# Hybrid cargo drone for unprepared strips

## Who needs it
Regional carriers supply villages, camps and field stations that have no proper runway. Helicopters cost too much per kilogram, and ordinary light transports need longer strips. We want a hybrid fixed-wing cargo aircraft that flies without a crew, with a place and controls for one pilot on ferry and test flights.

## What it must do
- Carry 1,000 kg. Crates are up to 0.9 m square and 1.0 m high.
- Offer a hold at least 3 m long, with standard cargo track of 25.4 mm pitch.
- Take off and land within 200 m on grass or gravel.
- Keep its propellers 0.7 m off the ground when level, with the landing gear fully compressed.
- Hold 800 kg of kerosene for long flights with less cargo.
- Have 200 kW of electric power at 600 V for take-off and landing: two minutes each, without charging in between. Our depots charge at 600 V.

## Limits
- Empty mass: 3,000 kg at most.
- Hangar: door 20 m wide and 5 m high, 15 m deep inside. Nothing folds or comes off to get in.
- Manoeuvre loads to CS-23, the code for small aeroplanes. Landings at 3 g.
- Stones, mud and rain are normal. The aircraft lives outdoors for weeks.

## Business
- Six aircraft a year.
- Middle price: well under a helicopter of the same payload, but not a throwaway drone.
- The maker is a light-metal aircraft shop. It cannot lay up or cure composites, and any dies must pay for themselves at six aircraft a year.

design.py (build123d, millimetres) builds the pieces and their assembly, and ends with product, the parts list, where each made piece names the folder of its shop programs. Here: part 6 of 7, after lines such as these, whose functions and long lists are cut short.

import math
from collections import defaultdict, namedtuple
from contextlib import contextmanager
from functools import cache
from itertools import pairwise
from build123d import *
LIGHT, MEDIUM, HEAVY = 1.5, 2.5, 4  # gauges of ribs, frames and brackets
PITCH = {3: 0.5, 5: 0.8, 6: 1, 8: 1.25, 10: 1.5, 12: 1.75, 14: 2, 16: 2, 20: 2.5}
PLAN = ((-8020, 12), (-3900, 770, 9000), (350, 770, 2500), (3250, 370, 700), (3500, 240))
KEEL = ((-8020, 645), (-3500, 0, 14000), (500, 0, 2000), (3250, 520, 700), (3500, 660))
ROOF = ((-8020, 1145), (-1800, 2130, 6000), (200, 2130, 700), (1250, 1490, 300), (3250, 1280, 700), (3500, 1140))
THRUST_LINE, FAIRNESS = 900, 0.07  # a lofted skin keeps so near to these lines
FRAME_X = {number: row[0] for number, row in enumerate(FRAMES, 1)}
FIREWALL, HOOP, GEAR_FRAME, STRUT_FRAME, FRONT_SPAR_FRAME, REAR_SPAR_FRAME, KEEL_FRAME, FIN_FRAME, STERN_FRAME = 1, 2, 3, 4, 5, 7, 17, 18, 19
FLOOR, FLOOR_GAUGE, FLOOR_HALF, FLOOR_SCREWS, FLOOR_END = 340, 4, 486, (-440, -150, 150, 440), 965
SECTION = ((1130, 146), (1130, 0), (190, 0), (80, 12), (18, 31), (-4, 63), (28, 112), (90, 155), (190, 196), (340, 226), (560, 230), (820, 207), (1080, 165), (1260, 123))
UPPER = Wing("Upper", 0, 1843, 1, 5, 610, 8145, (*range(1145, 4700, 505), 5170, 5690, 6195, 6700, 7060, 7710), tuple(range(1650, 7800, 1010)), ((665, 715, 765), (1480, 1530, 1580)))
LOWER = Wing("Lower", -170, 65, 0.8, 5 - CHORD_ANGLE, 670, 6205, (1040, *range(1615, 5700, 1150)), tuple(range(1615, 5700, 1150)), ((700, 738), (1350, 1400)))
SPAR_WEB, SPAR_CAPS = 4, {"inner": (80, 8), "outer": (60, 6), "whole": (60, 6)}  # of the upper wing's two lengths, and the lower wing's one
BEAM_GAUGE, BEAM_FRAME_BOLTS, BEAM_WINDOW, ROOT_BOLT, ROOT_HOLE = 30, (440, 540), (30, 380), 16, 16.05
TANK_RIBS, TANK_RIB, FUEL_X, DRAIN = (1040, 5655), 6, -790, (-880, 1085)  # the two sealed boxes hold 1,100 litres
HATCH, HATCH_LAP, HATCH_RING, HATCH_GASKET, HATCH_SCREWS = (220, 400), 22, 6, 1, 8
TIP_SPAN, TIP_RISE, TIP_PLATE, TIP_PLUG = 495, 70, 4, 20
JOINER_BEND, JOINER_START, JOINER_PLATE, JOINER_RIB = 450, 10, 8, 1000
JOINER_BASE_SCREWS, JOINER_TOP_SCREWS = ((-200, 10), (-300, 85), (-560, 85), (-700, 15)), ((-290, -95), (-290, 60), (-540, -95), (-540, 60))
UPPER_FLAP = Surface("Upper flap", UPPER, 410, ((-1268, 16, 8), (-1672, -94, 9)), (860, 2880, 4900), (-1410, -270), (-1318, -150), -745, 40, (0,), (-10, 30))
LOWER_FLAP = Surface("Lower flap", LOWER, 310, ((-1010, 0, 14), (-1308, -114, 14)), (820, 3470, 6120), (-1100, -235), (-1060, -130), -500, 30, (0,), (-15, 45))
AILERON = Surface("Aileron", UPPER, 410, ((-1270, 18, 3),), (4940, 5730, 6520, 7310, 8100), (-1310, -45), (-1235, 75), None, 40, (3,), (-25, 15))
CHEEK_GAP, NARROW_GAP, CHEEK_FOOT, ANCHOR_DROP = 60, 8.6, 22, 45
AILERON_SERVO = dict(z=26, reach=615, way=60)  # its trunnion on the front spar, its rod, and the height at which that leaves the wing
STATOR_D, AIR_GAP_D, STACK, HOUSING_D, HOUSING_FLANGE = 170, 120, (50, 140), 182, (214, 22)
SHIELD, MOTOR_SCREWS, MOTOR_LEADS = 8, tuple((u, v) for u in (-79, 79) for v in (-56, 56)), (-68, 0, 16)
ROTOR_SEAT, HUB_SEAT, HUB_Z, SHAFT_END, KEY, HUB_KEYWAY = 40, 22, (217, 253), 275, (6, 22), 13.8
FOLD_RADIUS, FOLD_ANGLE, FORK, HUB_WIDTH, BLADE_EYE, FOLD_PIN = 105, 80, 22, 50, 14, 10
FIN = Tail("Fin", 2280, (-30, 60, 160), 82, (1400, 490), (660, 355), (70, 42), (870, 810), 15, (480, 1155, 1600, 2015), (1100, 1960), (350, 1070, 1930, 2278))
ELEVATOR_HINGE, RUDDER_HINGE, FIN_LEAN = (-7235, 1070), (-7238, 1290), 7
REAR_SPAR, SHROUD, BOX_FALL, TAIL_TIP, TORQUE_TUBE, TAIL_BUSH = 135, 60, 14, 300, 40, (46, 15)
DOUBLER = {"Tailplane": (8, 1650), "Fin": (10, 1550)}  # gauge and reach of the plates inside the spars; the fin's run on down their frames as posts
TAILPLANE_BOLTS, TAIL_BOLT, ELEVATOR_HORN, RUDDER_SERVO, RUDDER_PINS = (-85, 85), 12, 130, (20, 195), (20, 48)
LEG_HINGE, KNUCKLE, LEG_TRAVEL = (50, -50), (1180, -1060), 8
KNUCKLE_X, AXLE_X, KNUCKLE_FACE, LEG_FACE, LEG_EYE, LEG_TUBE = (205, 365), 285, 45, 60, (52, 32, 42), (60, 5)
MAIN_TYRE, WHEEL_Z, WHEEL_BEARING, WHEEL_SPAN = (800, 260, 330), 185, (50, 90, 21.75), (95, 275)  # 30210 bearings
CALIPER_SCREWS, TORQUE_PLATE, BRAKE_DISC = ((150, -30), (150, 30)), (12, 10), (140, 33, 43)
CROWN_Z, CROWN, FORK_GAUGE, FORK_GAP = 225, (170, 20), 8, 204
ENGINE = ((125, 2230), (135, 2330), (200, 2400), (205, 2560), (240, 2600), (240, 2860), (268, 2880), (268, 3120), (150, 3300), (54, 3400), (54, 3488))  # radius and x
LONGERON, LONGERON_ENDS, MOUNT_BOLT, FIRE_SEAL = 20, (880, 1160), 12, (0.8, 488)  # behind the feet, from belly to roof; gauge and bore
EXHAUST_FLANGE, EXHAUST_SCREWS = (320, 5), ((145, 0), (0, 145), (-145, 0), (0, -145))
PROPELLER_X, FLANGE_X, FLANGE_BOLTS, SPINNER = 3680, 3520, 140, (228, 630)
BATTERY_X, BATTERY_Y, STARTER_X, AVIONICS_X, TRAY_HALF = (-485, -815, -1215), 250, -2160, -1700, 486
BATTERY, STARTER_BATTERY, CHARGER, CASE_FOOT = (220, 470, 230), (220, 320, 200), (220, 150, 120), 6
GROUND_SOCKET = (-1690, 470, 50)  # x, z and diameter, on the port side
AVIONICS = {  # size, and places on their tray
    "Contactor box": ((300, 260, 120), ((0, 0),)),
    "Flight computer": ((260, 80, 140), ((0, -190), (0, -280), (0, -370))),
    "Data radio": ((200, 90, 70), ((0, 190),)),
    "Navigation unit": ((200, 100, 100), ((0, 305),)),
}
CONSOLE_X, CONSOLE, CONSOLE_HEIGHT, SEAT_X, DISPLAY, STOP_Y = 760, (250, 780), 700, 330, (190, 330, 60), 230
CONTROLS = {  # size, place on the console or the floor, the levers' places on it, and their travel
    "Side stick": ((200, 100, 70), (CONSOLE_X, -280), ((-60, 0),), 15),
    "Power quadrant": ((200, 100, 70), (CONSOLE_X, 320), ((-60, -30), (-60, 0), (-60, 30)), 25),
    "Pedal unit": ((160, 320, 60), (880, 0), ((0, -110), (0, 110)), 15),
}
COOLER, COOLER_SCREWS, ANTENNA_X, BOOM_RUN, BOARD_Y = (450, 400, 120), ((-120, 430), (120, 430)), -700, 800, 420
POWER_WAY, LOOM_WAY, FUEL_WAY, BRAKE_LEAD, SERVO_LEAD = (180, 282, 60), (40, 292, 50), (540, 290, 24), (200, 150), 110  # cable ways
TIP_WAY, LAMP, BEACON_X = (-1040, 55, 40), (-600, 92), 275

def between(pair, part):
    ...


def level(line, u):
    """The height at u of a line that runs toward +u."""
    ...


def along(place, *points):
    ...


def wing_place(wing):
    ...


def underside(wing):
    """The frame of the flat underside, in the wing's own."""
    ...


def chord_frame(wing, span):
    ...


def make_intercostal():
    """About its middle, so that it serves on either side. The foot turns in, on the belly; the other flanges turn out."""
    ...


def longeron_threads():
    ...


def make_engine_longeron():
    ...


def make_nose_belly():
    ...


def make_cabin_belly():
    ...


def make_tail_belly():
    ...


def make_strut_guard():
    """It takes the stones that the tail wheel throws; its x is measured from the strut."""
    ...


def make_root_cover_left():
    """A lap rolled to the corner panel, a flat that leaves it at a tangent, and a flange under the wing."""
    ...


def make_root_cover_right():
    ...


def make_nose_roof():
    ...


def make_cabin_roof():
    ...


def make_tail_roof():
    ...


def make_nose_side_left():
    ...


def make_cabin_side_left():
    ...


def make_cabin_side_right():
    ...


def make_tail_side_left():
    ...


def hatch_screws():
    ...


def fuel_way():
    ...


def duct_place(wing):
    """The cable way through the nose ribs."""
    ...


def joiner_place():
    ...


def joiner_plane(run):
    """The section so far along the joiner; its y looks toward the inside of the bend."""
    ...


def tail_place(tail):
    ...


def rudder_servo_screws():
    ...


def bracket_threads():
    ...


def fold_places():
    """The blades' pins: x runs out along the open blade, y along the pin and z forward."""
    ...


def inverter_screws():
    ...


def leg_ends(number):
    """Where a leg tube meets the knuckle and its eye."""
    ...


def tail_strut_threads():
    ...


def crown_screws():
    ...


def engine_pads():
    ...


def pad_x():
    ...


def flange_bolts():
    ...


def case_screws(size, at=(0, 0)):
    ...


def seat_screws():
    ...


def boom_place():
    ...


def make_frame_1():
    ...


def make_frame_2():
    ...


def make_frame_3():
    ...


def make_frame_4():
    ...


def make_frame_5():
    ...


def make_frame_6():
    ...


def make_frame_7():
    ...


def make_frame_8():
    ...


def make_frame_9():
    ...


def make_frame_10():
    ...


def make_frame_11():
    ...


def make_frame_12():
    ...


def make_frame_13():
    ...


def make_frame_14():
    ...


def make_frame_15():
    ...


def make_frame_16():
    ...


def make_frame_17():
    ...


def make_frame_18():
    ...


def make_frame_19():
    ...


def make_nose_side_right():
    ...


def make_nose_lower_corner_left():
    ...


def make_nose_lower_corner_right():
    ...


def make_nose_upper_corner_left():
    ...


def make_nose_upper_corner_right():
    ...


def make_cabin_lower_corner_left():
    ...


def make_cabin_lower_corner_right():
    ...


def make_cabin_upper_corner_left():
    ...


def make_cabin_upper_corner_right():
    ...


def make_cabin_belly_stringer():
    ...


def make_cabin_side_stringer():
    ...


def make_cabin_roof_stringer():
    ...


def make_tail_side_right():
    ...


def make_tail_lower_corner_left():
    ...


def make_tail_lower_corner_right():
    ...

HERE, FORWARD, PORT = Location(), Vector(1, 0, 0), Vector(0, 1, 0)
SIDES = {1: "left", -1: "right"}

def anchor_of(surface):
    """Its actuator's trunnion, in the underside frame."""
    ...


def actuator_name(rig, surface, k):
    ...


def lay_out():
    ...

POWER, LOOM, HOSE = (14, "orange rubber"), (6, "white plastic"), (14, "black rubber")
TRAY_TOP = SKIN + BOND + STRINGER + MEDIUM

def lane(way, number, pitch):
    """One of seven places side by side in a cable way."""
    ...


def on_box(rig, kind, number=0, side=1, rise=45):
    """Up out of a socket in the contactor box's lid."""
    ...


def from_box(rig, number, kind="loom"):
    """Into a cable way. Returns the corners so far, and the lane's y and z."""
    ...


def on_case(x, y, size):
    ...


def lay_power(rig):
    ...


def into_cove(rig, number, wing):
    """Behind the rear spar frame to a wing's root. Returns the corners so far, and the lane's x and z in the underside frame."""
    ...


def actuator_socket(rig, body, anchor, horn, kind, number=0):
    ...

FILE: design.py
def lay_wing_looms(rig):
    number = 0
    for surface in (LOWER_FLAP, UPPER_FLAP, AILERON):
        for k in surface.driven:
            route, x, z = into_cove(rig, number, surface.wing)
            hole, case, number = -SECTION[0][0] * surface.wing.scale + 50, f"{actuator_name(rig, surface, k)} case", number + 1
            with rig.within(wing_place(surface.wing) * underside(surface.wing) * Pos(0, surface.stations[k], 0)):
                if surface is AILERON:
                    route += rig.corners((x, -200, z), (x, -SERVO_LEAD, AILERON_SERVO["way"]), (-900, -SERVO_LEAD, AILERON_SERVO["way"]), (anchor_of(surface)[0] - 120, -SERVO_LEAD, 150))
                    route += actuator_socket(rig, case, anchor_of(surface), surface.horn, "Servo")
                else:
                    route += rig.corners((x, -70, z), (hole, 0, 45), (hole, 0, -22), (surface.anchor - 215, 0, -22))
                    route += actuator_socket(rig, case, anchor_of(surface), surface.horn, "Flap actuator")
            rig.cable(LOOM, route)
    route, x, z = into_cove(rig, number, UPPER)
    with rig.within(wing_place(UPPER)):
        with rig.within(underside(UPPER)):
            route += rig.corners((x, 6900, z), (-1048, 7200, 112), (-1048, 7500, 112))
        with rig.within(chord_frame(UPPER, UPPER.tip + TIP_PLATE)):
            route += rig.corners(*((TIP_WAY[0], span, TIP_WAY[1]) for span in (-200, 80)), *((LAMP[0], span, LAMP[1]) for span in (TIP_SPAN - 30, TIP_SPAN + MEDIUM)))
    rig.cable(LOOM, route)


def lay_control_looms(rig):
    """Up through the cockpit's floor, and down into each unit's socket."""
    x, floor = CONSOLE_X - 60, FLOOR + FLOOR_GAUGE
    for number, name, shift in ((4, "Pedal unit", -9), (5, "Power quadrant", 9)) if rig.side > 0 else ((5, "Side stick", 0),):
        start, y, z = from_box(rig, number)
        size, (u, v), *_ = CONTROLS[name]
        v, hole, top = v * rig.side, STOP_Y * rig.side + shift, floor + size[2] + CONSOLE_HEIGHT * (name != "Pedal unit")
        rise = [(x, hole, top + 70)] if name == "Pedal unit" else [(x, hole, 700), (u + 160, v, top - 200), (u + 160, v, top + 70)]
        rig.cable(LOOM, start, rig.corners((x - 250, y, z), (x, hole, 250), *rise, (u, v, top + 70), (u, v, top)))


def lay_forward_looms(rig):
    port, firewall, low = rig.side > 0, FRAME_X[FIREWALL], THRUST_LINE - 230
    start, y, z = from_box(rig, 7)
    front_leg = leg_ends(GEAR_FRAME)
    with rig.within(body=rig.hand("leg")):
        leg = rig.corners(*(between(front_leg, part) - FORWARD * 45 for part in (0.85, 0.05)), (AXLE_X, KNUCKLE[0] - 40, KNUCKLE[1] + 156), (AXLE_X, KNUCKLE[0] + KNUCKLE_FACE + sum(TORQUE_PLATE), KNUCKLE[1] + 156))
    rig.cable(LOOM, start, rig.corners((BRAKE_LEAD[0] - 80, y, z), (*BRAKE_LEAD, 120), (*BRAKE_LEAD, -60)), leg)
    start, y, z = from_box(rig, 8)
    through = rig.corners((950, y, z), (firewall - 150, 60, low), (firewall + 100, 60, low))
    if port:
        rig.cable((12, "red rubber"), start, through, rig.corners((1700, 230, THRUST_LINE), (2300, 150, THRUST_LINE + 230), (2560, 0, THRUST_LINE + 257), (2840, 0, THRUST_LINE + 257)))
    else:
        rig.cable(LOOM, start, through, rig.corners((2300, 40, THRUST_LINE - 255), (2860, 40, THRUST_LINE - 255)))
    with rig.within(wing_place(UPPER)):
        tank = rig.corners(*((fuel_way()[0], span, fuel_way()[1]) for span in (TANK_RIBS[0] - TANK_RIB / 2 - 36, 500)))
    y, z, _ = FUEL_WAY
    rig.cable(HOSE, tank, rig.corners((-860, 520, 1700), (-900, 700, 1600), (-900, 700, 520), (-900, y, 420), (-900, y, z), (950, y, z), (firewall - 150, 150, low), (2450, 150, low), (2450, 110, THRUST_LINE - 169)))
    rig.cable(HOSE, rig.corners((1700, 110, COOLER_SCREWS[0][1] + COOLER[2] / 2), (1700, 110, 600), (2650, 110, 600), (2650, 83, THRUST_LINE - 225)))
    lay_control_looms(rig)
    if not port:
        start, y, z = from_box(rig, 4)
        top = COOLER_SCREWS[0][1] + COOLER[2] / 2
        rig.cable(LOOM, start, rig.corners((950, y, z), (firewall - 150, 68, low), (firewall + 100, 68, low), (1600, 68, low), (1600, 68, top)))
        start, y, z = from_box(rig, 9)
        x, height = duct_place(LOWER)
        route = start + rig.corners((LOWER.x + x + 40, y, z))
        with rig.within(wing_place(LOWER)):
            route += rig.corners((x + 22, 420, height), (x + 22, LOWER.tip - 400, height))
        with rig.within(joiner_place()):
            runs = [joiner_plane(run).from_local_coords((-110 - 0.12 * max(run, 0), 35)) for run in (-100, 100, 250, 400, 550, 700)]
            rig.cable(LOOM, route, rig.corners(*runs, *along(boom_place(), (0, 0, -35), (0, 0, 0))))
        return
    top = FLOOR + FLOOR_GAUGE + CONSOLE_HEIGHT
    start, y, z = from_box(rig, 9)
    x = CONSOLE_X - 60
    rig.cable(LOOM, start, rig.corners((x - 200, y, z), (x - 6, STOP_Y, 270), (x - 6, STOP_Y, 700), (x - 100, 100, top - 100), (x - 100, 0, top + 120), (CONSOLE_X, 0, top + 120), (CONSOLE_X, 0, top + DISPLAY[2])))
    y, z = lane(LOOM_WAY, 4, 15)
    board = rig.corners((AVIONICS_X + 38, BOARD_Y + 12, TRAY_TOP + 22), (AVIONICS_X + 38, BOARD_Y + 12, 320), (AVIONICS_X + 150, y, 320), (AVIONICS_X + 200, y, z))
    rig.cable(LOOM, board, rig.corners((x - 150, y, z), (x + 6, STOP_Y, 270), (x + 6, STOP_Y, 700), (CONSOLE_X, STOP_Y, top - 150), (CONSOLE_X, STOP_Y, top - 45)))


def lay_tail_looms(rig):
    """The elevator's servo has a channel and a loom on each side."""
    z, fin = ELEVATOR_HINGE[1] - ELEVATOR_HORN, FRAME_X[FIN_FRAME]
    for number, load in enumerate(("elevator", "rudder", "beacon")[: 3 if rig.side > 0 else 1]):
        start, y, height = from_box(rig, number, "tail")
        y_tail, z_tail = lane((170, z), number, 8)
        route = start + rig.corners((-3450, y, height), (fin + 500, y + 70, level(KEEL, fin) + 100 + 8 * number), (fin + 150, y_tail, z_tail), (fin - 100, y_tail, z_tail))
        if load == "elevator":
            with rig.within(handed=False):
                plugs = [actuator_socket(rig, "elevator servo case", (fin - ANCHOR_DROP, z), (ELEVATOR_HINGE[0], z), "Elevator servo", k) for k in (0, 1)]
            route += max(plugs, key=lambda plug: plug[0][1].Y * rig.side)
        else:
            x = FRAME_X[STERN_FRAME] + 150 + 8 * number - 12
            route += rig.corners((x, 70, z + 80), (x, 0, z + 220), (x, 0, level(ROOF, x) + 40))
            with rig.within(tail_place(FIN)):
                span, way = RUDDER_SERVO[0] + 120, REAR_SPAR + MEDIUM + 85
                route += rig.corners(*([(way, span, 0), (REAR_SPAR, span, 0)] if load == "rudder" else [(way, 300, 0), (way, 2070, 0), (BEACON_X, 2190, 0), (BEACON_X, FIN.span + MEDIUM, 0)]))
        rig.cable(LOOM, route)


def lay_bay_looms(rig):
    used = defaultdict(int)
    for unit, spots in list(AVIONICS.values())[1:]:
        for _, y in spots:
            side = 1 if y > 0 else -1
            start = on_box(rig, "bay", used[side], side, 75 + 8 * used[side])
            used[side] += 1
            rig.cable(LOOM, rig.corners(*start, (AVIONICS_X, y, start[1][2]), on_case(AVIONICS_X, y, unit)))
    for number, v in enumerate((12, -12)):
        start = on_box(rig, "board", number, rise=110)
        rig.cable(LOOM, rig.corners(*start, (AVIONICS_X - 38, BOARD_Y + v, start[1][2]), (AVIONICS_X - 38, BOARD_Y + v, TRAY_TOP + 22)))
    for side in SIDES:
        with rig.within(side=side):
            (y, z, _), start = POWER_WAY, on_box(rig, "starter", rise=56)
            rig.cable((12, "red rubber"), rig.corners(*start, (start[0][0] - 40, y, z), (STARTER_X + 120, y, z), (STARTER_X, BATTERY_Y, 300), on_case(STARTER_X, BATTERY_Y, STARTER_BATTERY)))
    for number, (kind, y) in enumerate(((POWER, -20), ((12, "red rubber"), 20))):
        start = on_box(rig, "charger", number, rise=62)
        rig.cable(kind, rig.corners(*start, (AVIONICS_X - 60, y, start[1][2]), (FRAME_X[9], y, 195), (STARTER_X, y, 215), on_case(STARTER_X, y, CHARGER)))
    (x, z, _), start = GROUND_SOCKET, on_box(rig, "ground", rise=62)
    rig.cable(POWER, rig.corners(*start, (x, 620, start[1][2]), (x, 620, z), (x, level(PLAN, x) - 55, z)))
    radio, (y, z) = AVIONICS["Data radio"], lane(LOOM_WAY, 2, 15)
    x = FRAME_X[REAR_SPAR_FRAME] - 100
    start = rig.corners(on_case(AVIONICS_X + 60, radio[1][0][1], radio[0]), (AVIONICS_X + 60, radio[1][0][1], 235), (AVIONICS_X + 190, -y, z), (x, -y, z))
    rig.cable((6, "black rubber"), start, rig.corners((x, -y, 320), (x, -560, 320), (x, -700, 480), (x, -700, 1500), (x, -450, 1660), (ANTENNA_X, 0, 1690), (ANTENNA_X, 0, level(ROOF, 0))))


def lay_cables(rig):
    for side in SIDES:
        with rig.within(side=side):
            lay_power(rig)
            lay_wing_looms(rig)
            lay_forward_looms(rig)
            lay_tail_looms(rig)
    lay_bay_looms(rig)


# What each piece is

SHEET_ALLOY, BAR_ALLOY, LUG_ALLOY = "aluminium 5052-H32", "aluminium 6061-T6", "aluminium 7075-T6"
STEEL, SHAFT_STEEL, STAINLESS = "structural steel S355", "alloy steel 42CrMo4", "stainless steel 304"
PRIMER, CARBON, YELLOW, OCHRE = "#b3c064 paint", "#3a3a48 paint", "#d6a410 paint", "#c08a2c paint"
NAVY, WHITE, GREY, TINT, ANODISED = "#23324e paint", "#dcdce4 paint", "#8c929c paint", "#39424f plastic", "black anodised aluminium"
TURBOPROP = "gas-turbine motor: single-shaft turboprop 820 kW with reduction gear, governor and starter-generator"
PROPELLER = "five-blade constant-speed feathering propeller 2.7 m with its pitch servo cylinder and spinner"
MOTOR = "frameless brushless motor 170 x 90, 600 V 25 kW, 68 N m"
BEARING_7205, BEARING_30210 = "angular contact ball bearing 7205 2RS, 25 x 52 x 15", "taper roller bearing 30210, 50 x 90 x 21.75"
RESOLVER_UNIT = "frameless resolver 20 x 64 x 12"
FLAP_ACTUATOR = "electric linear actuator 28 V, 12 kN, roller screw, brake and position sensor"
SERVO = "electric linear servo actuator 28 V, 2.5 kN, 110 mm/s, position sensor"
ELEVATOR_UNIT = "electric linear servo actuator 28 V, 6 kN, 110 mm/s, two motors and two position sensors"
RUDDER_UNIT = "geared rotary servo actuator 28 V, 650 N m, position sensor"
TAIL_OLEO = "oleo-pneumatic tail strut, 90 stroke, with swivel head, centring cam and shimmy damper"
STICK, QUADRANT, PEDALS = "side stick 28 V, two axes, spring centred, with autopilot disconnect", "control quadrant 28 V with friction levers for power, propeller and flaps", "rudder pedal unit 28 V, spring centred, with toe brakes"
OLEO = "oleo-pneumatic shock strut with spherical bearings, 220 stroke, stopped at 138"
MAIN_WHEEL, TAIL_WHEEL = "aircraft wheel with tyre 800 x 260 and brake disc", "tail wheel with tyre 450 x 190, sealed bearings and sleeve"
DOOR_HINGE, LATCH = "stop hinge 100 mm, opens 90 degrees", "quarter-turn door latch with detent"


def made(folder, material, finish, **more):
    return {"folder": folder, "material": material, "finish": finish, **more}


def bought(name, material, finish, grams, threads=None):
    return {"bought": name, "material": material, "finish": finish, "grams": grams, **({"threads": threads} if threads else {})}


def thread(size, start, end, male=False, pitch=None):
    return {"male": male, "d": size, "pitch": pitch or PITCH[size], "from": list(start), "to": list(end)}


def tapped(size, holes):
    return [thread(size, start, end) for start, end in holes]


def case_threads(size):
    return tapped(8, [((u, v, 0), (u, v, 20)) for u, v in case_screws(size)])


PIECES = {
    "Frame 1": made("frame_1", SHEET_ALLOY, PRIMER),
    "Frame 2": made("frame_2", SHEET_ALLOY, PRIMER),
    "Frame 3": made("frame_3", SHEET_ALLOY, PRIMER),
    "Frame 4": made("frame_4", SHEET_ALLOY, PRIMER),
    "Frame 5": made("frame_5", SHEET_ALLOY, PRIMER),
    "Frame 6": made("frame_6", SHEET_ALLOY, PRIMER),
    "Frame 7": made("frame_7", SHEET_ALLOY, PRIMER),
    "Frame 8": made("frame_8", SHEET_ALLOY, PRIMER),
    "Frame 9": made("frame_9", SHEET_ALLOY, PRIMER),
    "Frame 10": made("frame_10", SHEET_ALLOY, PRIMER),
    "Frame 11": made("frame_11", SHEET_ALLOY, PRIMER),
    "Frame 12": made("frame_12", SHEET_ALLOY, PRIMER),
    "Frame 13": made("frame_13", SHEET_ALLOY, PRIMER),
    "Frame 14": made("frame_14", SHEET_ALLOY, PRIMER),
    "Frame 15": made("frame_15", SHEET_ALLOY, PRIMER),
    "Frame 16": made("frame_16", SHEET_ALLOY, PRIMER),
    "Frame 17": made("frame_17", SHEET_ALLOY, PRIMER),
    "Frame 18": made("frame_18", SHEET_ALLOY, PRIMER),
    "Frame 19": made("frame_19", SHEET_ALLOY, PRIMER),
    "Engine longeron": made("engine_longeron", LUG_ALLOY, PRIMER, threads=tapped(MOUNT_BOLT, [along(place, (0, 0, 0), (0, 0, 2 * MOUNT_BOLT + 3)) for place in longeron_threads()])),
    "Intercostal": made("intercostal", SHEET_ALLOY, PRIMER),
    "Nose belly": made("nose_belly", SHEET_ALLOY, CARBON),
    "Nose roof": made("nose_roof", SHEET_ALLOY, PRIMER),
    "Nose side left": made("nose_side_left", SHEET_ALLOY, PRIMER),
    "Nose side right": made("nose_side_right", SHEET_ALLOY, PRIMER),
    "Nose lower corner left": made("nose_lower_corner_left", SHEET_ALLOY, CARBON),
    "Nose lower corner right": made("nose_lower_corner_right", SHEET_ALLOY, CARBON),
    "Nose upper corner left": made("nose_upper_corner_left", SHEET_ALLOY, CARBON),
    "Nose upper corner right": made("nose_upper_corner_right", SHEET_ALLOY, CARBON),
    "Cabin belly": made("cabin_belly", SHEET_ALLOY, PRIMER),
    "Cabin roof": made("cabin_roof", SHEET_ALLOY, PRIMER),
    "Cabin side left": made("cabin_side_left", SHEET_ALLOY, PRIMER),
    "Cabin side right": made("cabin_side_right", SHEET_ALLOY, PRIMER),
    "Cabin lower corner left": made("cabin_lower_corner_left", SHEET_ALLOY, CARBON),
    "Cabin lower corner right": made("cabin_lower_corner_right", SHEET_ALLOY, CARBON),
    "Cabin upper corner left": made("cabin_upper_corner_left", SHEET_ALLOY, CARBON),
    "Cabin upper corner right": made("cabin_upper_corner_right", SHEET_ALLOY, CARBON),
    "Cabin belly stringer": made("cabin_belly_stringer", BAR_ALLOY, PRIMER),
    "Cabin side stringer": made("cabin_side_stringer", BAR_ALLOY, PRIMER),
    "Cabin roof stringer": made("cabin_roof_stringer", BAR_ALLOY, PRIMER),
    "Tail belly": made("tail_belly", SHEET_ALLOY, PRIMER),
    "Strut guard": made("strut_guard", SHEET_ALLOY, GREY),
    "Root cover left": made("root_cover_left", SHEET_ALLOY, PRIMER),
    "Root cover right": made("root_cover_right", SHEET_ALLOY, PRIMER),
    "Tail roof": made("tail_roof", SHEET_ALLOY, PRIMER),
    "Tail side left": made("tail_side_left", SHEET_ALLOY, PRIMER),
    "Tail side right": made("tail_side_right", SHEET_ALLOY, PRIMER),
    "Tail lower corner left": made("tail_lower_corner_left", SHEET_ALLOY, CARBON),
    "Tail lower corner right": made("tail_lower_corner_right", SHEET_ALLOY, CARBON),
    "Tail upper corner left": made("tail_upper_corner_left", SHEET_ALLOY, CARBON),
    "Tail upper corner right": made("tail_upper_corner_right", SHEET_ALLOY, CARBON),
    "Tail belly stringer": made("tail_belly_stringer", BAR_ALLOY, PRIMER),
    "Tail side stringer": made("tail_side_stringer", BAR_ALLOY, PRIMER),
    "Tail roof stringer": made("tail_roof_stringer", BAR_ALLOY, PRIMER),
    "Front lower splice left": made("front_lower_splice_left", SHEET_ALLOY, PRIMER),
    "Front lower splice right": made("front_lower_splice_right", SHEET_ALLOY, PRIMER),
    "Front upper splice left": made("front_upper_splice_left", SHEET_ALLOY, PRIMER),
    "Front upper splice right": made("front_upper_splice_right", SHEET_ALLOY, PRIMER),
    "Rear lower splice left": made("rear_lower_splice_left", SHEET_ALLOY, PRIMER),
    "Rear lower splice right": made("rear_lower_splice_right", SHEET_ALLOY, PRIMER),
    "Rear upper splice left": made("rear_upper_splice_left", SHEET_ALLOY, PRIMER),
    "Rear upper splice right": made("rear_upper_splice_right", SHEET_ALLOY, PRIMER),
    "Upper cowl": made("upper_cowl", SHEET_ALLOY, PRIMER),
    "Lower cowl": made("lower_cowl", SHEET_ALLOY, PRIMER),
    "Intake floor": made("intake_floor", SHEET_ALLOY, PRIMER),
    "Intake wall": made("intake_wall", SHEET_ALLOY, PRIMER),
    "Front cowl strap": made("front_cowl_strap", BAR_ALLOY, PRIMER),
    "Rear cowl strap": made("rear_cowl_strap", BAR_ALLOY, PRIMER),
    "Tail cone left": made("tail_cone_left", SHEET_ALLOY, CARBON),
    "Tail cone right": made("tail_cone_right", SHEET_ALLOY, CARBON),
    "Firewall": made("firewall", STAINLESS, "stainless steel"),
    "Fire seal": made("fire_seal", STAINLESS, "stainless steel"),
    "Cockpit floor": made("cockpit_floor", BAR_ALLOY, GREY),
    "Front floor": made("front_floor", BAR_ALLOY, GREY),
    "Middle floor": made("middle_floor", BAR_ALLOY, GREY),
    "Rear floor": made("rear_floor", BAR_ALLOY, GREY),
    "Aft floor": made("aft_floor", BAR_ALLOY, GREY),
    "Cabin window": made("cabin_window", "acrylic", TINT),
    "Cockpit window": made("cockpit_window", "acrylic", TINT),
    "Windscreen": made("windscreen", "acrylic", TINT),
    "Door": made("door", SHEET_ALLOY, PRIMER),
    "Door stiffener": made("door_stiffener", SHEET_ALLOY, PRIMER),
    "Door post": made("door_post", SHEET_ALLOY, PRIMER),
    "Upper wing bottom skin left": made("upper_wing_bottom_skin_left", SHEET_ALLOY, PRIMER),
    "Upper wing bottom skin right": made("upper_wing_bottom_skin_right", SHEET_ALLOY, PRIMER),
    "Outer wing bottom skin left": made("outer_wing_bottom_skin_left", SHEET_ALLOY, PRIMER),
    "Outer wing bottom skin right": made("outer_wing_bottom_skin_right", SHEET_ALLOY, CARBON),
    "Upper wing cove left": made("upper_wing_cove_left", SHEET_ALLOY, CARBON),
    "Upper wing cove right": made("upper_wing_cove_right", SHEET_ALLOY, CARBON),
    "Outer wing cove left": made("outer_wing_cove_left", SHEET_ALLOY, CARBON),
    "Outer wing cove right": made("outer_wing_cove_right", SHEET_ALLOY, CARBON),
    "Upper wing nose skin": made("upper_wing_nose_skin", SHEET_ALLOY, CARBON),
    "Outer wing nose skin": made("outer_wing_nose_skin", SHEET_ALLOY, CARBON),
    "Upper wing top skin left": made("upper_wing_top_skin_left", SHEET_ALLOY, PRIMER),
    "Upper wing top skin right": made("upper_wing_top_skin_right", SHEET_ALLOY, PRIMER),
    "Outer wing top skin": made("outer_wing_top_skin", SHEET_ALLOY, PRIMER),
    "Upper front spar inner left": made("upper_front_spar_inner_left", LUG_ALLOY, PRIMER),
    "Upper front spar inner right": made("upper_front_spar_inner_right", LUG_ALLOY, PRIMER),
    "Upper front spar outer left": made("upper_front_spar_outer_left", LUG_ALLOY, PRIMER),
    "Upper front spar outer right": made("upper_front_spar_outer_right", LUG_ALLOY, PRIMER),
    "Upper front beam": made("upper_front_beam", LUG_ALLOY, PRIMER),
    "Upper rear spar inner left": made("upper_rear_spar_inner_left", LUG_ALLOY, PRIMER),
    "Upper rear spar inner right": made("upper_rear_spar_inner_right", LUG_ALLOY, PRIMER),
    "Upper rear spar outer left": made("upper_rear_spar_outer_left", LUG_ALLOY, PRIMER),
    "Upper rear spar outer right": made("upper_rear_spar_outer_right", LUG_ALLOY, PRIMER),
    "Upper rear beam": made("upper_rear_beam", LUG_ALLOY, PRIMER),
    "Upper wing rib": made("upper_wing_rib", SHEET_ALLOY, PRIMER),
    "Upper rib cap": made("upper_rib_cap", SHEET_ALLOY, PRIMER),
    "Lower rib cap": made("lower_rib_cap", SHEET_ALLOY, PRIMER),
    "Upper cove cap": made("upper_cove_cap", SHEET_ALLOY, PRIMER),
    "Lower cove cap": made("lower_cove_cap", SHEET_ALLOY, PRIMER),
    "Upper wing nose rib": made("upper_wing_nose_rib", SHEET_ALLOY, PRIMER),
    "Lower wing bottom skin left": made("lower_wing_bottom_skin_left", SHEET_ALLOY, CARBON),
    "Lower wing bottom skin right": made("lower_wing_bottom_skin_right", SHEET_ALLOY, CARBON),
    "Lower wing cove left": made("lower_wing_cove_left", SHEET_ALLOY, CARBON),
    "Lower wing cove right": made("lower_wing_cove_right", SHEET_ALLOY, CARBON),
    "Lower wing nose skin": made("lower_wing_nose_skin", SHEET_ALLOY, CARBON),
    "Lower wing top skin": made("lower_wing_top_skin", SHEET_ALLOY, CARBON),
    "Lower front spar left": made("lower_front_spar_left", LUG_ALLOY, PRIMER),
    "Lower front spar right": made("lower_front_spar_right", LUG_ALLOY, PRIMER),
    "Lower front beam": made("lower_front_beam", LUG_ALLOY, PRIMER),
    "Lower rear spar left": made("lower_rear_spar_left", LUG_ALLOY, PRIMER),
    "Lower rear spar right": made("lower_rear_spar_right", LUG_ALLOY, PRIMER),
    "Lower rear beam": made("lower_rear_beam", LUG_ALLOY, PRIMER),
    "Lower wing rib": made("lower_wing_rib", SHEET_ALLOY, PRIMER),
    "Lower wing nose rib": made("lower_wing_nose_rib", SHEET_ALLOY, PRIMER),
    "Tank rib": made("tank_rib", BAR_ALLOY, PRIMER),
    "Root tank rib": made("root_tank_rib", BAR_ALLOY, PRIMER),
    "Aileron rib left": made("aileron_rib_left", SHEET_ALLOY, PRIMER),
    "Aileron rib right": made("aileron_rib_right", SHEET_ALLOY, PRIMER),
    "Lower flap rib": made("lower_flap_rib", SHEET_ALLOY, PRIMER),
    "Pylon rib": made("pylon_rib", SHEET_ALLOY, PRIMER),
    "Lower flap drive rib left": made("lower_flap_drive_rib_left", SHEET_ALLOY, PRIMER),
    "Lower flap drive rib right": made("lower_flap_drive_rib_right", SHEET_ALLOY, PRIMER),
    "Upper flap rib": made("upper_flap_rib", SHEET_ALLOY, PRIMER),
    "Spar splice": made("spar_splice", LUG_ALLOY, PRIMER),
    "Hatch cover": made("hatch_cover", SHEET_ALLOY, PRIMER),
    "Hatch corner": made("hatch_corner", SHEET_ALLOY, PRIMER),
    "Hatch gasket": made("hatch_gasket", "rubber NBR", "black rubber"),
    "Hatch ring": made("hatch_ring", BAR_ALLOY, PRIMER, threads=tapped(5, [((u, v, 0), (u, v, HATCH_RING)) for u, v in hatch_screws()])),
    "Slat": made("slat", SHEET_ALLOY, CARBON),
    "Slat bracket": made("slat_bracket", SHEET_ALLOY, PRIMER),
    "Glove left": made("glove_left", SHEET_ALLOY, CARBON),
    "Glove right": made("glove_right", SHEET_ALLOY, CARBON),
    "Upper end plate": made("upper_end_plate", SHEET_ALLOY, PRIMER),
    "Lower end plate": made("lower_end_plate", BAR_ALLOY, CARBON, threads=tapped(8, [((x, -JOINER_PLATE / 2, z), (x, JOINER_PLATE / 2, z)) for x, z in JOINER_BASE_SCREWS])),
    "Tip plug": made("tip_plug", "foam", "white foam"),
    "Tip rib": made("tip_rib", SHEET_ALLOY, PRIMER),
    "Tip upper shell left": made("tip_upper_shell_left", SHEET_ALLOY, PRIMER),
    "Tip upper shell right": made("tip_upper_shell_right", SHEET_ALLOY, PRIMER),
    "Tip lower shell left": made("tip_lower_shell_left", SHEET_ALLOY, PRIMER),
    "Tip lower shell right": made("tip_lower_shell_right", SHEET_ALLOY, PRIMER),
    "Joiner inner shell left": made("joiner_inner_shell_left", SHEET_ALLOY, PRIMER),
    "Joiner inner shell right": made("joiner_inner_shell_right", SHEET_ALLOY, PRIMER),
    "Joiner outer shell left": made("joiner_outer_shell_left", SHEET_ALLOY, PRIMER),
    "Joiner outer shell right": made("joiner_outer_shell_right", SHEET_ALLOY, PRIMER),
    "Joiner spar": made("joiner_spar", BAR_ALLOY, PRIMER),
    "Joiner base rib": made("joiner_base_rib", BAR_ALLOY, PRIMER),
    "Joiner rib": made("joiner_rib", BAR_ALLOY, PRIMER),
    "Joiner foot": made("joiner_foot", BAR_ALLOY, CARBON),
    "Joiner nut plate": made("joiner_nut_plate", BAR_ALLOY, PRIMER, threads=tapped(8, [((x, -JOINER_PLATE / 2, z), (x, JOINER_PLATE / 2, z)) for x, z in JOINER_TOP_SCREWS])),
    "Upper flap skin": made("upper_flap_skin", SHEET_ALLOY, PRIMER),
    "Upper flap skin ochre": made("upper_flap_skin", SHEET_ALLOY, OCHRE),
    "Upper flap core": made("upper_flap_core", "foam", "white foam"),
    "Upper flap tube": made("upper_flap_tube", BAR_ALLOY, PRIMER),
    "Upper flap carrier": made("upper_flap_carrier", LUG_ALLOY, PRIMER),
    "Upper flap horn carrier": made("upper_flap_horn_carrier", LUG_ALLOY, PRIMER),
    "Upper flap cheek left": made("upper_flap_cheek_left", SHEET_ALLOY, PRIMER),
    "Upper flap cheek right": made("upper_flap_cheek_right", SHEET_ALLOY, PRIMER),
    "Lower flap skin": made("lower_flap_skin", SHEET_ALLOY, PRIMER),
    "Lower flap skin ochre": made("lower_flap_skin", SHEET_ALLOY, YELLOW),
    "Lower flap core": made("lower_flap_core", "foam", "white foam"),
    "Lower flap tube": made("lower_flap_tube", BAR_ALLOY, PRIMER),
    "Lower flap carrier": made("lower_flap_carrier", LUG_ALLOY, PRIMER),
    "Lower flap horn carrier": made("lower_flap_horn_carrier", LUG_ALLOY, PRIMER),
    "Lower flap cheek left": made("lower_flap_cheek_left", SHEET_ALLOY, PRIMER),
    "Lower flap cheek right": made("lower_flap_cheek_right", SHEET_ALLOY, PRIMER),
    "Lower flap drive cheek left": made("lower_flap_drive_cheek_left", SHEET_ALLOY, PRIMER),
    "Lower flap drive cheek right": made("lower_flap_drive_cheek_right", SHEET_ALLOY, PRIMER),
    "Aileron skin": made("aileron_skin", SHEET_ALLOY, PRIMER),
    "Aileron core": made("aileron_core", "foam", "white foam"),
    "Aileron tube": made("aileron_tube", BAR_ALLOY, PRIMER),
    "Aileron carrier": made("aileron_carrier", LUG_ALLOY, PRIMER),
    "Aileron horn carrier": made("aileron_horn_carrier", LUG_ALLOY, PRIMER),
    "Aileron cheek left": made("aileron_cheek_left", SHEET_ALLOY, PRIMER),
    "Aileron cheek right": made("aileron_cheek_right", SHEET_ALLOY, PRIMER),
    "Aileron end rib": made("aileron_end_rib", LUG_ALLOY, PRIMER),
    "Actuator cheek left": made("actuator_cheek_left", SHEET_ALLOY, PRIMER),
    "Pylon left": made("pylon_left", SHEET_ALLOY, PRIMER),
    "Actuator cheek right": made("actuator_cheek_right", SHEET_ALLOY, PRIMER),
    "Pylon right": made("pylon_right", SHEET_ALLOY, PRIMER),
    "Hinge hub": made("hinge_hub", "phosphor bronze", "bronze"),
    "Tailplane shell A": made("tailplane_shell_a", SHEET_ALLOY, YELLOW),
    "Elevator shell A": made("elevator_shell_a", SHEET_ALLOY, CARBON),
    "Tailplane shell B": made("tailplane_shell_b", SHEET_ALLOY, YELLOW),
    "Elevator shell B": made("elevator_shell_b", SHEET_ALLOY, CARBON),
    "Tailplane rib 1": made("tailplane_rib_1", SHEET_ALLOY, PRIMER),
    "Tailplane rib 2": made("tailplane_rib_2", SHEET_ALLOY, PRIMER),
    "Tailplane rib 3": made("tailplane_rib_3", SHEET_ALLOY, PRIMER),
    "Tailplane rib 4": made("tailplane_rib_4", SHEET_ALLOY, PRIMER),
    "Elevator rib 1": made("elevator_rib_1", BAR_ALLOY, CARBON),
    "Elevator rib 2": made("elevator_rib_2", SHEET_ALLOY, CARBON),
    "Elevator rib 3": made("elevator_rib_3", SHEET_ALLOY, CARBON),
    "Elevator rib 4": made("elevator_rib_4", SHEET_ALLOY, CARBON),
    "Elevator rib 5": made("elevator_rib_5", SHEET_ALLOY, CARBON),
    "Tailplane tip rib": made("tailplane_tip_rib", SHEET_ALLOY, YELLOW),
    "Tailplane front spar": made("tailplane_front_spar", SHEET_ALLOY, PRIMER),
    "Tailplane front doubler": made("tailplane_front_doubler", LUG_ALLOY, PRIMER),
    "Tailplane rear spar": made("tailplane_rear_spar", SHEET_ALLOY, CARBON),
    "Tailplane rear doubler": made("tailplane_rear_doubler", LUG_ALLOY, PRIMER),
    "Elevator tube": made("elevator_tube", BAR_ALLOY, CARBON),
    "Fin shell A": made("fin_shell_a", SHEET_ALLOY, NAVY),
    "Rudder shell A": made("rudder_shell_a", SHEET_ALLOY, NAVY),
    "Fin shell B": made("fin_shell_b", SHEET_ALLOY, NAVY),
    "Rudder shell B": made("rudder_shell_b", SHEET_ALLOY, NAVY),
    "Fin rib 1": made("fin_rib_1", SHEET_ALLOY, PRIMER),
    "Fin rib 2": made("fin_rib_2", SHEET_ALLOY, PRIMER),
    "Fin rib 3": made("fin_rib_3", SHEET_ALLOY, PRIMER),
    "Fin rib 4": made("fin_rib_4", SHEET_ALLOY, PRIMER),
    "Rudder rib 1": made("rudder_rib_1", BAR_ALLOY, CARBON),
    "Rudder rib 2": made("rudder_rib_2", SHEET_ALLOY, CARBON),
    "Rudder rib 3": made("rudder_rib_3", SHEET_ALLOY, CARBON),
    "Rudder rib 4": made("rudder_rib_4", SHEET_ALLOY, CARBON),
    "Fin tip rib": made("fin_tip_rib", SHEET_ALLOY, NAVY),
    "Fin front spar": made("fin_front_spar", SHEET_ALLOY, PRIMER),
    "Fin front post": made("fin_front_post", LUG_ALLOY, PRIMER),
    "Fin rear spar": made("fin_rear_spar", SHEET_ALLOY, CARBON),
    "Fin rear post": made("fin_rear_post", LUG_ALLOY, PRIMER),
    "Rudder tube": made("rudder_tube", BAR_ALLOY, CARBON),
    "Tail hinge bracket": made("tail_hinge_bracket", LUG_ALLOY, PRIMER, threads=tapped(8, [along(place, (0, 0, 0), (0, 0, 22)) for place in bracket_threads()])),
    "Servo plate": made("servo_plate", LUG_ALLOY, PRIMER),
    "Hinge pad": made("hinge_pad", LUG_ALLOY, PRIMER),
    "Tail bush": made("tail_bush", "phosphor bronze", "bronze"),
    "Elevator horn": made("elevator_horn", BAR_ALLOY, PRIMER),
    "Nacelle shell left": made("nacelle_shell_left", SHEET_ALLOY, CARBON),
    "Nacelle shell right": made("nacelle_shell_right", SHEET_ALLOY, CARBON),
    "Nacelle clip": made("nacelle_clip", BAR_ALLOY, PRIMER),
    "End shield": made("end_shield", BAR_ALLOY, ANODISED),
    "Motor housing": made("motor_housing", BAR_ALLOY, ANODISED, threads=tapped(8, [((u, v, SHIELD), (u, v, HOUSING_FLANGE[1])) for u, v in MOTOR_SCREWS])),
    "Motor shaft": made("motor_shaft", SHAFT_STEEL, "blackened steel", threads=[thread(20, (0, 0, HUB_Z[1] - 1), (0, 0, SHAFT_END), True), thread(6, (0, 0, SHAFT_END), (0, 0, SHAFT_END - 17))]),
    "Folding hub": made("folding_hub", LUG_ALLOY, ANODISED, threads=tapped(8, [along(place, (0, -FORK / 2, 0), (0, -HUB_WIDTH / 2, 0)) for place in fold_places()])),
    "Small spinner": made("small_spinner", "PA12", "#34343f plastic"),
    "Front leg tube": made("front_leg_tube", SHAFT_STEEL, WHITE),
    "Rear leg tube": made("rear_leg_tube", SHAFT_STEEL, WHITE),
    "Leg eye": made("leg_eye", SHAFT_STEEL, WHITE),
    "Leg bush": made("leg_bush", "phosphor bronze", "bronze"),
    "Knuckle": made("knuckle", SHAFT_STEEL, WHITE),
    "Strut ear": made("strut_ear", STEEL, WHITE),
    "Ear block": made("ear_block", STEEL, WHITE),
    "Torque plate": made("torque_plate", STEEL, WHITE),
    "Axle": made("axle", SHAFT_STEEL, WHITE, threads=[thread(48, (0, 0, WHEEL_SPAN[1] - 2), (0, 0, WHEEL_SPAN[1] + 26), True, 1.5)]),
    "Gear lug": made("gear_lug", STEEL, GREY),
    "Keel plate left": made("keel_plate_left", SHEET_ALLOY, PRIMER),

    "Keel plate right": made("keel_plate_right", SHEET_ALLOY, PRIMER),
    "Strut beam": made("strut_beam", LUG_ALLOY, CARBON),
    "Strut packer": made("strut_packer", BAR_ALLOY, PRIMER),
    "Fork crown": made("fork_crown", STEEL, GREY),
    "Fork cheek": made("fork_cheek", STEEL, GREY),
    "Mount ring": made("mount_ring", STEEL, GREY),
    "Mount tube": made("mount_tube", STEEL, GREY),
    "Side mount tube": made("side_mount_tube", STEEL, GREY),
    "Mount foot": made("mount_foot", STEEL, GREY),
    "Cowl stay left": made("cowl_stay_left", STEEL, GREY),
    "Cowl stay right": made("cowl_stay_right", STEEL, GREY),
    "Exhaust flange": made("exhaust_flange", STAINLESS, "#5c544f metal"),
    "Exhaust pipe 1": made("exhaust_pipe_1", STAINLESS, "#5c544f metal"),
    "Exhaust pipe 2": made("exhaust_pipe_2", STAINLESS, "#5c544f metal"),
    "Exhaust pipe 3": made("exhaust_pipe_3", STAINLESS, "#5c544f metal"),
    "Battery tray": made("battery_tray", SHEET_ALLOY, PRIMER),
    "Avionics tray": made("avionics_tray", SHEET_ALLOY, PRIMER),
    "Console": made("console", SHEET_ALLOY, GREY),
    "Seat stand": made("seat_stand", SHEET_ALLOY, GREY),
    "Stop board": made("stop_board", "FR4", "green plastic"),
    "Engine": bought(TURBOPROP, "steel and light alloy", "aluminium", 184000, tapped(16, [((u, v, pad_x()), (u, v, pad_x() + 45)) for u, v in engine_pads()]) + tapped(8, [((u, v, ENGINE[0][1]), (u, v, ENGINE[0][1] + 16)) for u, v in EXHAUST_SCREWS])),
    "Engine shaft": bought(TURBOPROP, "steel", "steel", 6000),
    "Propeller hub": bought(PROPELLER, "aluminium", "aluminium", 36000, tapped(14, [((u, v, FLANGE_X), (u, v, FLANGE_X + 32)) for u, v in flange_bolts()])),
    "Propeller blade": bought(PROPELLER, "carbon laminate", "#23262c paint", 7000),
    "Spinner": bought(PROPELLER, "carbon laminate", "aluminium", 3500),
    "Isolator": bought("engine isolator 70 x 30, rubber bonded on a steel sleeve", "steel and rubber", "black rubber", 350),
    "Oil cooler": bought("ducted oil cooler, 25 kW, with 28 V fan", "aluminium", "black paint", 10500, tapped(8, [((0, y, z), (22, y, z)) for y, z in COOLER_SCREWS])),
    "Motor stator": bought(MOTOR, "electrical steel and copper", "copper", 7500),
    "Motor rotor": bought(MOTOR, "steel and magnets", "steel", 3600),
    "Motor bearing outer": bought(BEARING_7205, "bearing steel 100Cr6", "steel", 80),
    "Motor bearing inner": bought(BEARING_7205, "bearing steel 100Cr6", "steel", 50),
    "Tube plug 40": bought("ribbed plug for 40 x 2 tube", "LDPE", "black plastic", 5),
    "Tube plug 30": bought("ribbed plug for 30 x 2 tube", "LDPE", "black plastic", 3),
    "Wave spring": bought("wave washer for a 52 mm bearing seat, 250 N", "spring steel", "steel", 4),
    "Resolver stator": bought(RESOLVER_UNIT, "electrical steel and copper", "steel", 150),
    "Resolver rotor": bought(RESOLVER_UNIT, "electrical steel", "steel", 60),
    "Inverter": bought("motor inverter 600 V 30 kW, CAN", "aluminium", "aluminium", 2400, tapped(8, [along(place, (0, 0, 0), (0, 0, -20)) for place in inverter_screws()])),
    "Key": bought("parallel key DIN 6885 A 6 x 6 x 22", "steel C45", "steel", 6),
    "Folding blade": bought("folding propeller blade 430 mm, carbon, bushed root", "carbon laminate", "#9a9ca6 paint", 260),
    "Blade pin": bought("shoulder screw 10 x 36, M8", "alloy steel 12.9", "blackened steel", 35, [thread(8, (0, 0, 0), (0, 0, -13), True)]),
    "Flap actuator case": bought(FLAP_ACTUATOR, "aluminium and steel", GREY, 2600),
    "Flap actuator rod": bought(FLAP_ACTUATOR, "stainless steel", "chrome", 750),
    "Servo case": bought(SERVO, "aluminium and steel", GREY, 2300),
    "Servo rod": bought(SERVO, "stainless steel", "chrome", 750),
    "Elevator servo case": bought(ELEVATOR_UNIT, "aluminium and steel", GREY, 3400),
    "Elevator servo rod": bought(ELEVATOR_UNIT, "stainless steel", "chrome", 850),
    "Rudder servo case": bought(RUDDER_UNIT, "aluminium and steel", NAVY, 7000, tapped(8, [along(place, (0, 0, -MEDIUM - DOUBLER["Fin"][0]), (0, 0, -35)) for place in rudder_servo_screws()])),
    "Rudder servo shaft": bought(RUDDER_UNIT, "steel", "steel", 650),
    "Long hinge bolt": bought("shoulder bolt 12 x 64, M10 x 18", "alloy steel 12.9", "zinc steel", 80, [thread(10, (0, 0, 0), (0, 0, -18), True)]),
    "Short hinge bolt": bought("shoulder bolt 12 x 13, M10 x 18", "alloy steel 12.9", "zinc steel", 36, [thread(10, (0, 0, 0), (0, 0, -18), True)]),
    "Leg bolt": bought("shoulder bolt 20 x 55, M16 x 36", "alloy steel 12.9", "zinc steel", 245, [thread(16, (0, 0, 0), (0, 0, -36), True)]),
    "Root bolt": bought("close-tolerance bolt M16 x 60, plain shank 34", "alloy steel 10.9", "zinc steel", 128, [thread(ROOT_BOLT, (0, 0, -SPAR_WEB - BEAM_GAUGE), (0, 0, -60), True)]),
    "Leg shim": bought("laminated peel shim 20.5 x 40 x 3", "stainless steel", "steel", 19),
    "Strut cylinder": bought(OLEO, "steel", "#8d96a6 paint", 14000),
    "Strut piston": bought(OLEO, "steel", "chrome", 5500),
    "Strut ball": bought(OLEO, "steel", "steel", 300),
    "Main wheel": bought(MAIN_WHEEL, "aluminium and steel", GREY, 17000),
    "Main tyre": bought(MAIN_WHEEL, "rubber", "black rubber", 22000),
    "Wheel bearing cup": bought(BEARING_30210, "bearing steel 100Cr6", "ground steel", 178),
    "Wheel bearing cone": bought(BEARING_30210, "bearing steel 100Cr6", "ground steel", 362),
    "Axle nut": bought("castle nut M48 x 1.5", "steel", "steel", 330, [thread(48, (0, 0, 0), (0, 0, 16), pitch=1.5)]),
    "Hub cap": bought("grease cap 112 mm", "aluminium", GREY, 140),
    "Wheel seal": bought("radial shaft seal 62 x 90 x 10, NBR", "steel and rubber", "black rubber", 55),
    "Axle pin": bought("spring pin ISO 8752 5 x 70", "spring steel", "blackened steel", 7),
    "Brake caliper": bought("electric brake caliper 28 V for a 280 mm disc", "aluminium", GREY, 1400, tapped(10, [((u, v, sum(TORQUE_PLATE)), (u, v, sum(TORQUE_PLATE) + 25)) for u, v in CALIPER_SCREWS])),
    "Tail wheel": bought(TAIL_WHEEL, "aluminium", GREY, 3800),
    "Tail tyre": bought(TAIL_WHEEL, "rubber", "black rubber", 7000),
    "Tail wheel sleeve": bought(TAIL_WHEEL, "steel", "steel", 1500),
    "Tail strut cylinder": bought(TAIL_OLEO, "aluminium and steel", GREY, 4200, tapped(TAIL_BOLT, [along(place, (0, 0, 0), (0, 0, 18)) for place in tail_strut_threads()])),
    "Tail strut piston": bought(TAIL_OLEO, "steel", "chrome", 2600),
    "Tail strut head": bought(TAIL_OLEO, "steel", GREY, 2000, tapped(TAIL_BOLT, [((u, v, CROWN_Z + CROWN[1]), (u, v, CROWN_Z + CROWN[1] + 17)) for u, v in crown_screws()])),
    "Propulsion battery": bought("lithium battery 600 V 4.5 kWh with management board, fuse, contactors, heater and vent", "lithium cells in a steel case", "orange paint", 33000),
    "Starter battery": bought("aircraft battery 28 V 35 Ah", "lead-acid cells", "black plastic", 30000),
    "Contactor box": bought("power distribution box 600 V 400 A with contactors, fuses and insulation monitor", "aluminium", "black paint", 11000),
    "Charger": bought("battery charger 28 V to 600 V, 5 kW, CAN", "aluminium", "aluminium", 5200),
    "Ground socket": bought("charging socket 600 V 40 A with interlock and lid", "aluminium", GREY, 420),
    "Flight computer": bought("flight control computer 28 V 30 W", "aluminium", "black paint", 2400),
    "Data radio": bought("data radio 28 V 40 W", "aluminium", "black paint", 1300),
    "Navigation unit": bought("inertial and satellite navigation unit 28 V 15 W", "aluminium", "black paint", 1800),
    "Display": bought("flight display 28 V 25 W", "aluminium", "black paint", 2800, case_threads(DISPLAY)),
    "Side stick case": bought(STICK, "aluminium", GREY, 1500, case_threads(CONTROLS["Side stick"][0])),
    "Side stick lever": bought(STICK, "aluminium", "black paint", 220),
    "Power quadrant case": bought(QUADRANT, "aluminium", GREY, 1400, case_threads(CONTROLS["Power quadrant"][0])),
    "Power quadrant lever": bought(QUADRANT, "aluminium", "black paint", 70),
    "Pedal unit case": bought(PEDALS, "aluminium", GREY, 3200, case_threads(CONTROLS["Pedal unit"][0])),
    "Pedal unit lever": bought(PEDALS, "aluminium", "black paint", 380),
    "Stop button": bought("emergency stop button 22 mm, 40 mm head, 2 NC", "PA6", "red plastic", 45, [thread(22, (0, 0, 0), (0, 0, -45), True, 1)]),
    "Stop button nut": bought("ring nut M22 x 1", "PA6", "black plastic", 2.5, [thread(22, (0, 0, 0), (0, 0, 6), pitch=1)]),
    "Seat": bought("pilot seat with harness", "aluminium and foam", "dark grey fabric", 19000, tapped(8, [((u, v, 0), (u, v, 24)) for u, v in seat_screws()])),
    "Cargo track": bought("cargo track, 25.4 pitch, cut to 3.37 m and drilled", "aluminium", "aluminium", 3500),
    "Door hinge fixed": bought(DOOR_HINGE, "stainless steel", "steel", 230),
    "Door hinge moving": bought(DOOR_HINGE, "stainless steel", "steel", 250),
    "Latch body": bought(LATCH, "stainless steel", "steel", 130),
    "Latch tongue": bought(LATCH, "stainless steel", "steel", 210),
    "Latch handle": bought(LATCH, "stainless steel", "steel", 220),
    "Filler cap": bought("flush fuel filler with vented cap, 76 mm", "aluminium", "aluminium", 300),
    "Tank drain": bought("flush fuel drain valve 14 mm", "aluminium", "aluminium", 12),
    "Tank outlet": bought("tank outlet: bulkhead union M16 with sealing washer, finger strainer and hose tail", "aluminium", "aluminium", 40, [thread(16, (0, 0, 0), (0, 0, -30), True)]),
    "Navigation lamp left": bought("LED lamp 28 V 10 W, red", "PC", "red plastic", 55),
    "Navigation lamp right": bought("LED lamp 28 V 10 W, green", "PC", "green plastic", 55),
    "Beacon": bought("LED lamp 28 V 10 W, red", "PC", "red plastic", 55),
    "Antenna": bought("satellite and data antenna", "PC", "white plastic", 300),
    "Air data boom": bought("heated air data boom 28 V 60 W", "aluminium", "aluminium", 550),
    "Hub nut": {"bought": "ISO4035 M20"},
    "Spinner screw": {"bought": "ISO4762 M6x20"},
    "Board screw": {"bought": "ISO7045 M3x6"},
    "Hatch screw": {"bought": "ISO7045 M5x10"},
    "Standoff": {"bought": "STANDOFF M3x10"},
    "Tapping screw": {"bought": "TAPPING 4.8x16"},
    "Bolt M8x16": {"bought": "ISO4017 M8x16"},
    "Bolt M8x20": {"bought": "ISO4017 M8x20"},
    "Bolt M8x25": {"bought": "ISO4017 M8x25"},
    "Bolt M8x30": {"bought": "ISO4017 M8x30"},
    "Bolt M10x30": {"bought": "ISO4017 M10x30"},
    "Bolt M10x55": {"bought": "ISO4017 M10x55"},
    "Bolt M12x20": {"bought": "ISO4017 M12x20"},
    "Bolt M12x25": {"bought": "ISO4017 M12x25"},
    "Bolt M12x30": {"bought": "ISO4017 M12x30"},
    "Bolt M12x35": {"bought": "ISO4017 M12x35"},
    "Bolt M12x40": {"bought": "ISO4017 M12x40"},
    "Bolt M14x40": {"bought": "ISO4017 M14x40"},
    "Bolt M16x40": {"bought": "ISO4017 M16x40"},
    "Bolt M16x60": {"bought": "ISO4017 M16x60"},
    "Bolt M16x75": {"bought": "ISO4017 M16x75"},
    "Bolt M16x110": {"bought": "ISO4017 M16x110"},
    "Bolt M20x250": {"bought": "ISO4017 M20x250"},
    "Nut M8": {"bought": "ISO7040 M8"},
    "Nut M10": {"bought": "ISO7040 M10"},
    "Nut M12": {"bought": "ISO7040 M12"},
    "Nut M16": {"bought": "ISO7040 M16"},
    "Nut M20": {"bought": "ISO7040 M20"},
    "Rivet 5x5.2": {"bought": "RIVET 5x5.2", "material": STAINLESS, "finish": "steel"},
    "Rivet 5x5.5": {"bought": "RIVET 5x5.5", "material": STAINLESS, "finish": "steel"},
    "Rivet 5x6": {"bought": "RIVET 5x6", "material": STAINLESS, "finish": "steel"},
    "Rivet 5x6.5": {"bought": "RIVET 5x6.5", "material": STAINLESS, "finish": "steel"},
    "Rivet 5x7.8": {"bought": "RIVET 5x7.8", "material": STAINLESS, "finish": "steel"},
    "Rivet 5x8": {"bought": "RIVET 5x8", "material": STAINLESS, "finish": "steel"},
    "Rivet 5x9.3": {"bought": "RIVET 5x9.3", "material": STAINLESS, "finish": "steel"},
    "Rivet 5x10.5": {"bought": "RIVET 5x10.5", "material": STAINLESS, "finish": "steel"},
    "Rivet 5x12.5": {"bought": "RIVET 5x12.5", "material": STAINLESS, "finish": "steel"},
    "Rivet 5x16": {"bought": "RIVET 5x16", "material": STAINLESS, "finish": "steel"},
}


if __name__ == "__main__":
    rig = lay_out()

    def copies(piece, name):
        return [place * piece for place in rig.places[name]]

    assembly = Compound(children=[
        *copies(make_frame_1(), "Frame 1"),  # Frame 1
        *copies(make_frame_2(), "Frame 2"),  # Frame 2
        *copies(make_frame_3(), "Frame 3"),  # Frame 3
        *copies(make_frame_4(), "Frame 4"),  # Frame 4
        *copies(make_frame_5(), "Frame 5"),  # Frame 5
        *copies(make_frame_6(), "Frame 6"),  # Frame 6
        *copies(make_frame_7(), "Frame 7"),  # Frame 7
        *copies(make_frame_8(), "Frame 8"),  # Frame 8
        *copies(make_frame_9(), "Frame 9"),  # Frame 9
        *copies(make_frame_10(), "Frame 10"),  # Frame 10
        *copies(make_frame_11(), "Frame 11"),  # Frame 11
        *copies(make_frame_12(), "Frame 12"),  # Frame 12
        *copies(make_frame_13(), "Frame 13"),  # Frame 13
        *copies(make_frame_14(), "Frame 14"),  # Frame 14
        *copies(make_frame_15(), "Frame 15"),  # Frame 15
        *copies(make_frame_16(), "Frame 16"),  # Frame 16
        *copies(make_frame_17(), "Frame 17"),  # Frame 17
        *copies(make_frame_18(), "Frame 18"),  # Frame 18
        *copies(make_frame_19(), "Frame 19"),  # Frame 19
        *copies(make_engine_longeron(), "Engine longeron"),  # Engine longeron
        *copies(make_intercostal(), "Intercostal"),  # Intercostal
        *copies(make_nose_belly(), "Nose belly"),  # Nose belly
        *copies(make_nose_roof(), "Nose roof"),  # Nose roof
        *copies(make_nose_side_left(), "Nose side left"),  # Nose side left
        *copies(make_nose_side_right(), "Nose side right"),  # Nose side right
        *copies(make_nose_lower_corner_left(), "Nose lower corner left"),  # Nose lower corner left
        *copies(make_nose_lower_corner_right(), "Nose lower corner right"),  # Nose lower corner right
        *copies(make_nose_upper_corner_left(), "Nose upper corner left"),  # Nose upper corner left
        *copies(make_nose_upper_corner_right(), "Nose upper corner right"),  # Nose upper corner right
        *copies(make_cabin_belly(), "Cabin belly"),  # Cabin belly
        *copies(make_cabin_roof(), "Cabin roof"),  # Cabin roof
        *copies(make_cabin_side_left(), "Cabin side left"),  # Cabin side left
        *copies(make_cabin_side_right(), "Cabin side right"),  # Cabin side right
        *copies(make_cabin_lower_corner_left(), "Cabin lower corner left"),  # Cabin lower corner left
        *copies(make_cabin_lower_corner_right(), "Cabin lower corner right"),  # Cabin lower corner right
        *copies(make_cabin_upper_corner_left(), "Cabin upper corner left"),  # Cabin upper corner left
        *copies(make_cabin_upper_corner_right(), "Cabin upper corner right"),  # Cabin upper corner right
        *copies(make_cabin_belly_stringer(), "Cabin belly stringer"),  # Cabin belly stringer
        *copies(make_cabin_side_stringer(), "Cabin side stringer"),  # Cabin side stringer
        *copies(make_cabin_roof_stringer(), "Cabin roof stringer"),  # Cabin roof stringer
        *copies(make_tail_belly(), "Tail belly"),  # Tail belly
        *copies(make_strut_guard(), "Strut guard"),  # Strut guard
        *copies(make_root_cover_left(), "Root cover left"),  # Root cover left
        *copies(make_root_cover_right(), "Root cover right"),  # Root cover right
        *copies(make_tail_roof(), "Tail roof"),  # Tail roof
        *copies(make_tail_side_left(), "Tail side left"),  # Tail side left
        *copies(make_tail_side_right(), "Tail side right"),  # Tail side right
        *copies(make_tail_lower_corner_left(), "Tail lower corner left"),  # Tail lower corner left
        *copies(make_tail_lower_corner_right(), "Tail lower corner right"),  # Tail lower corner right
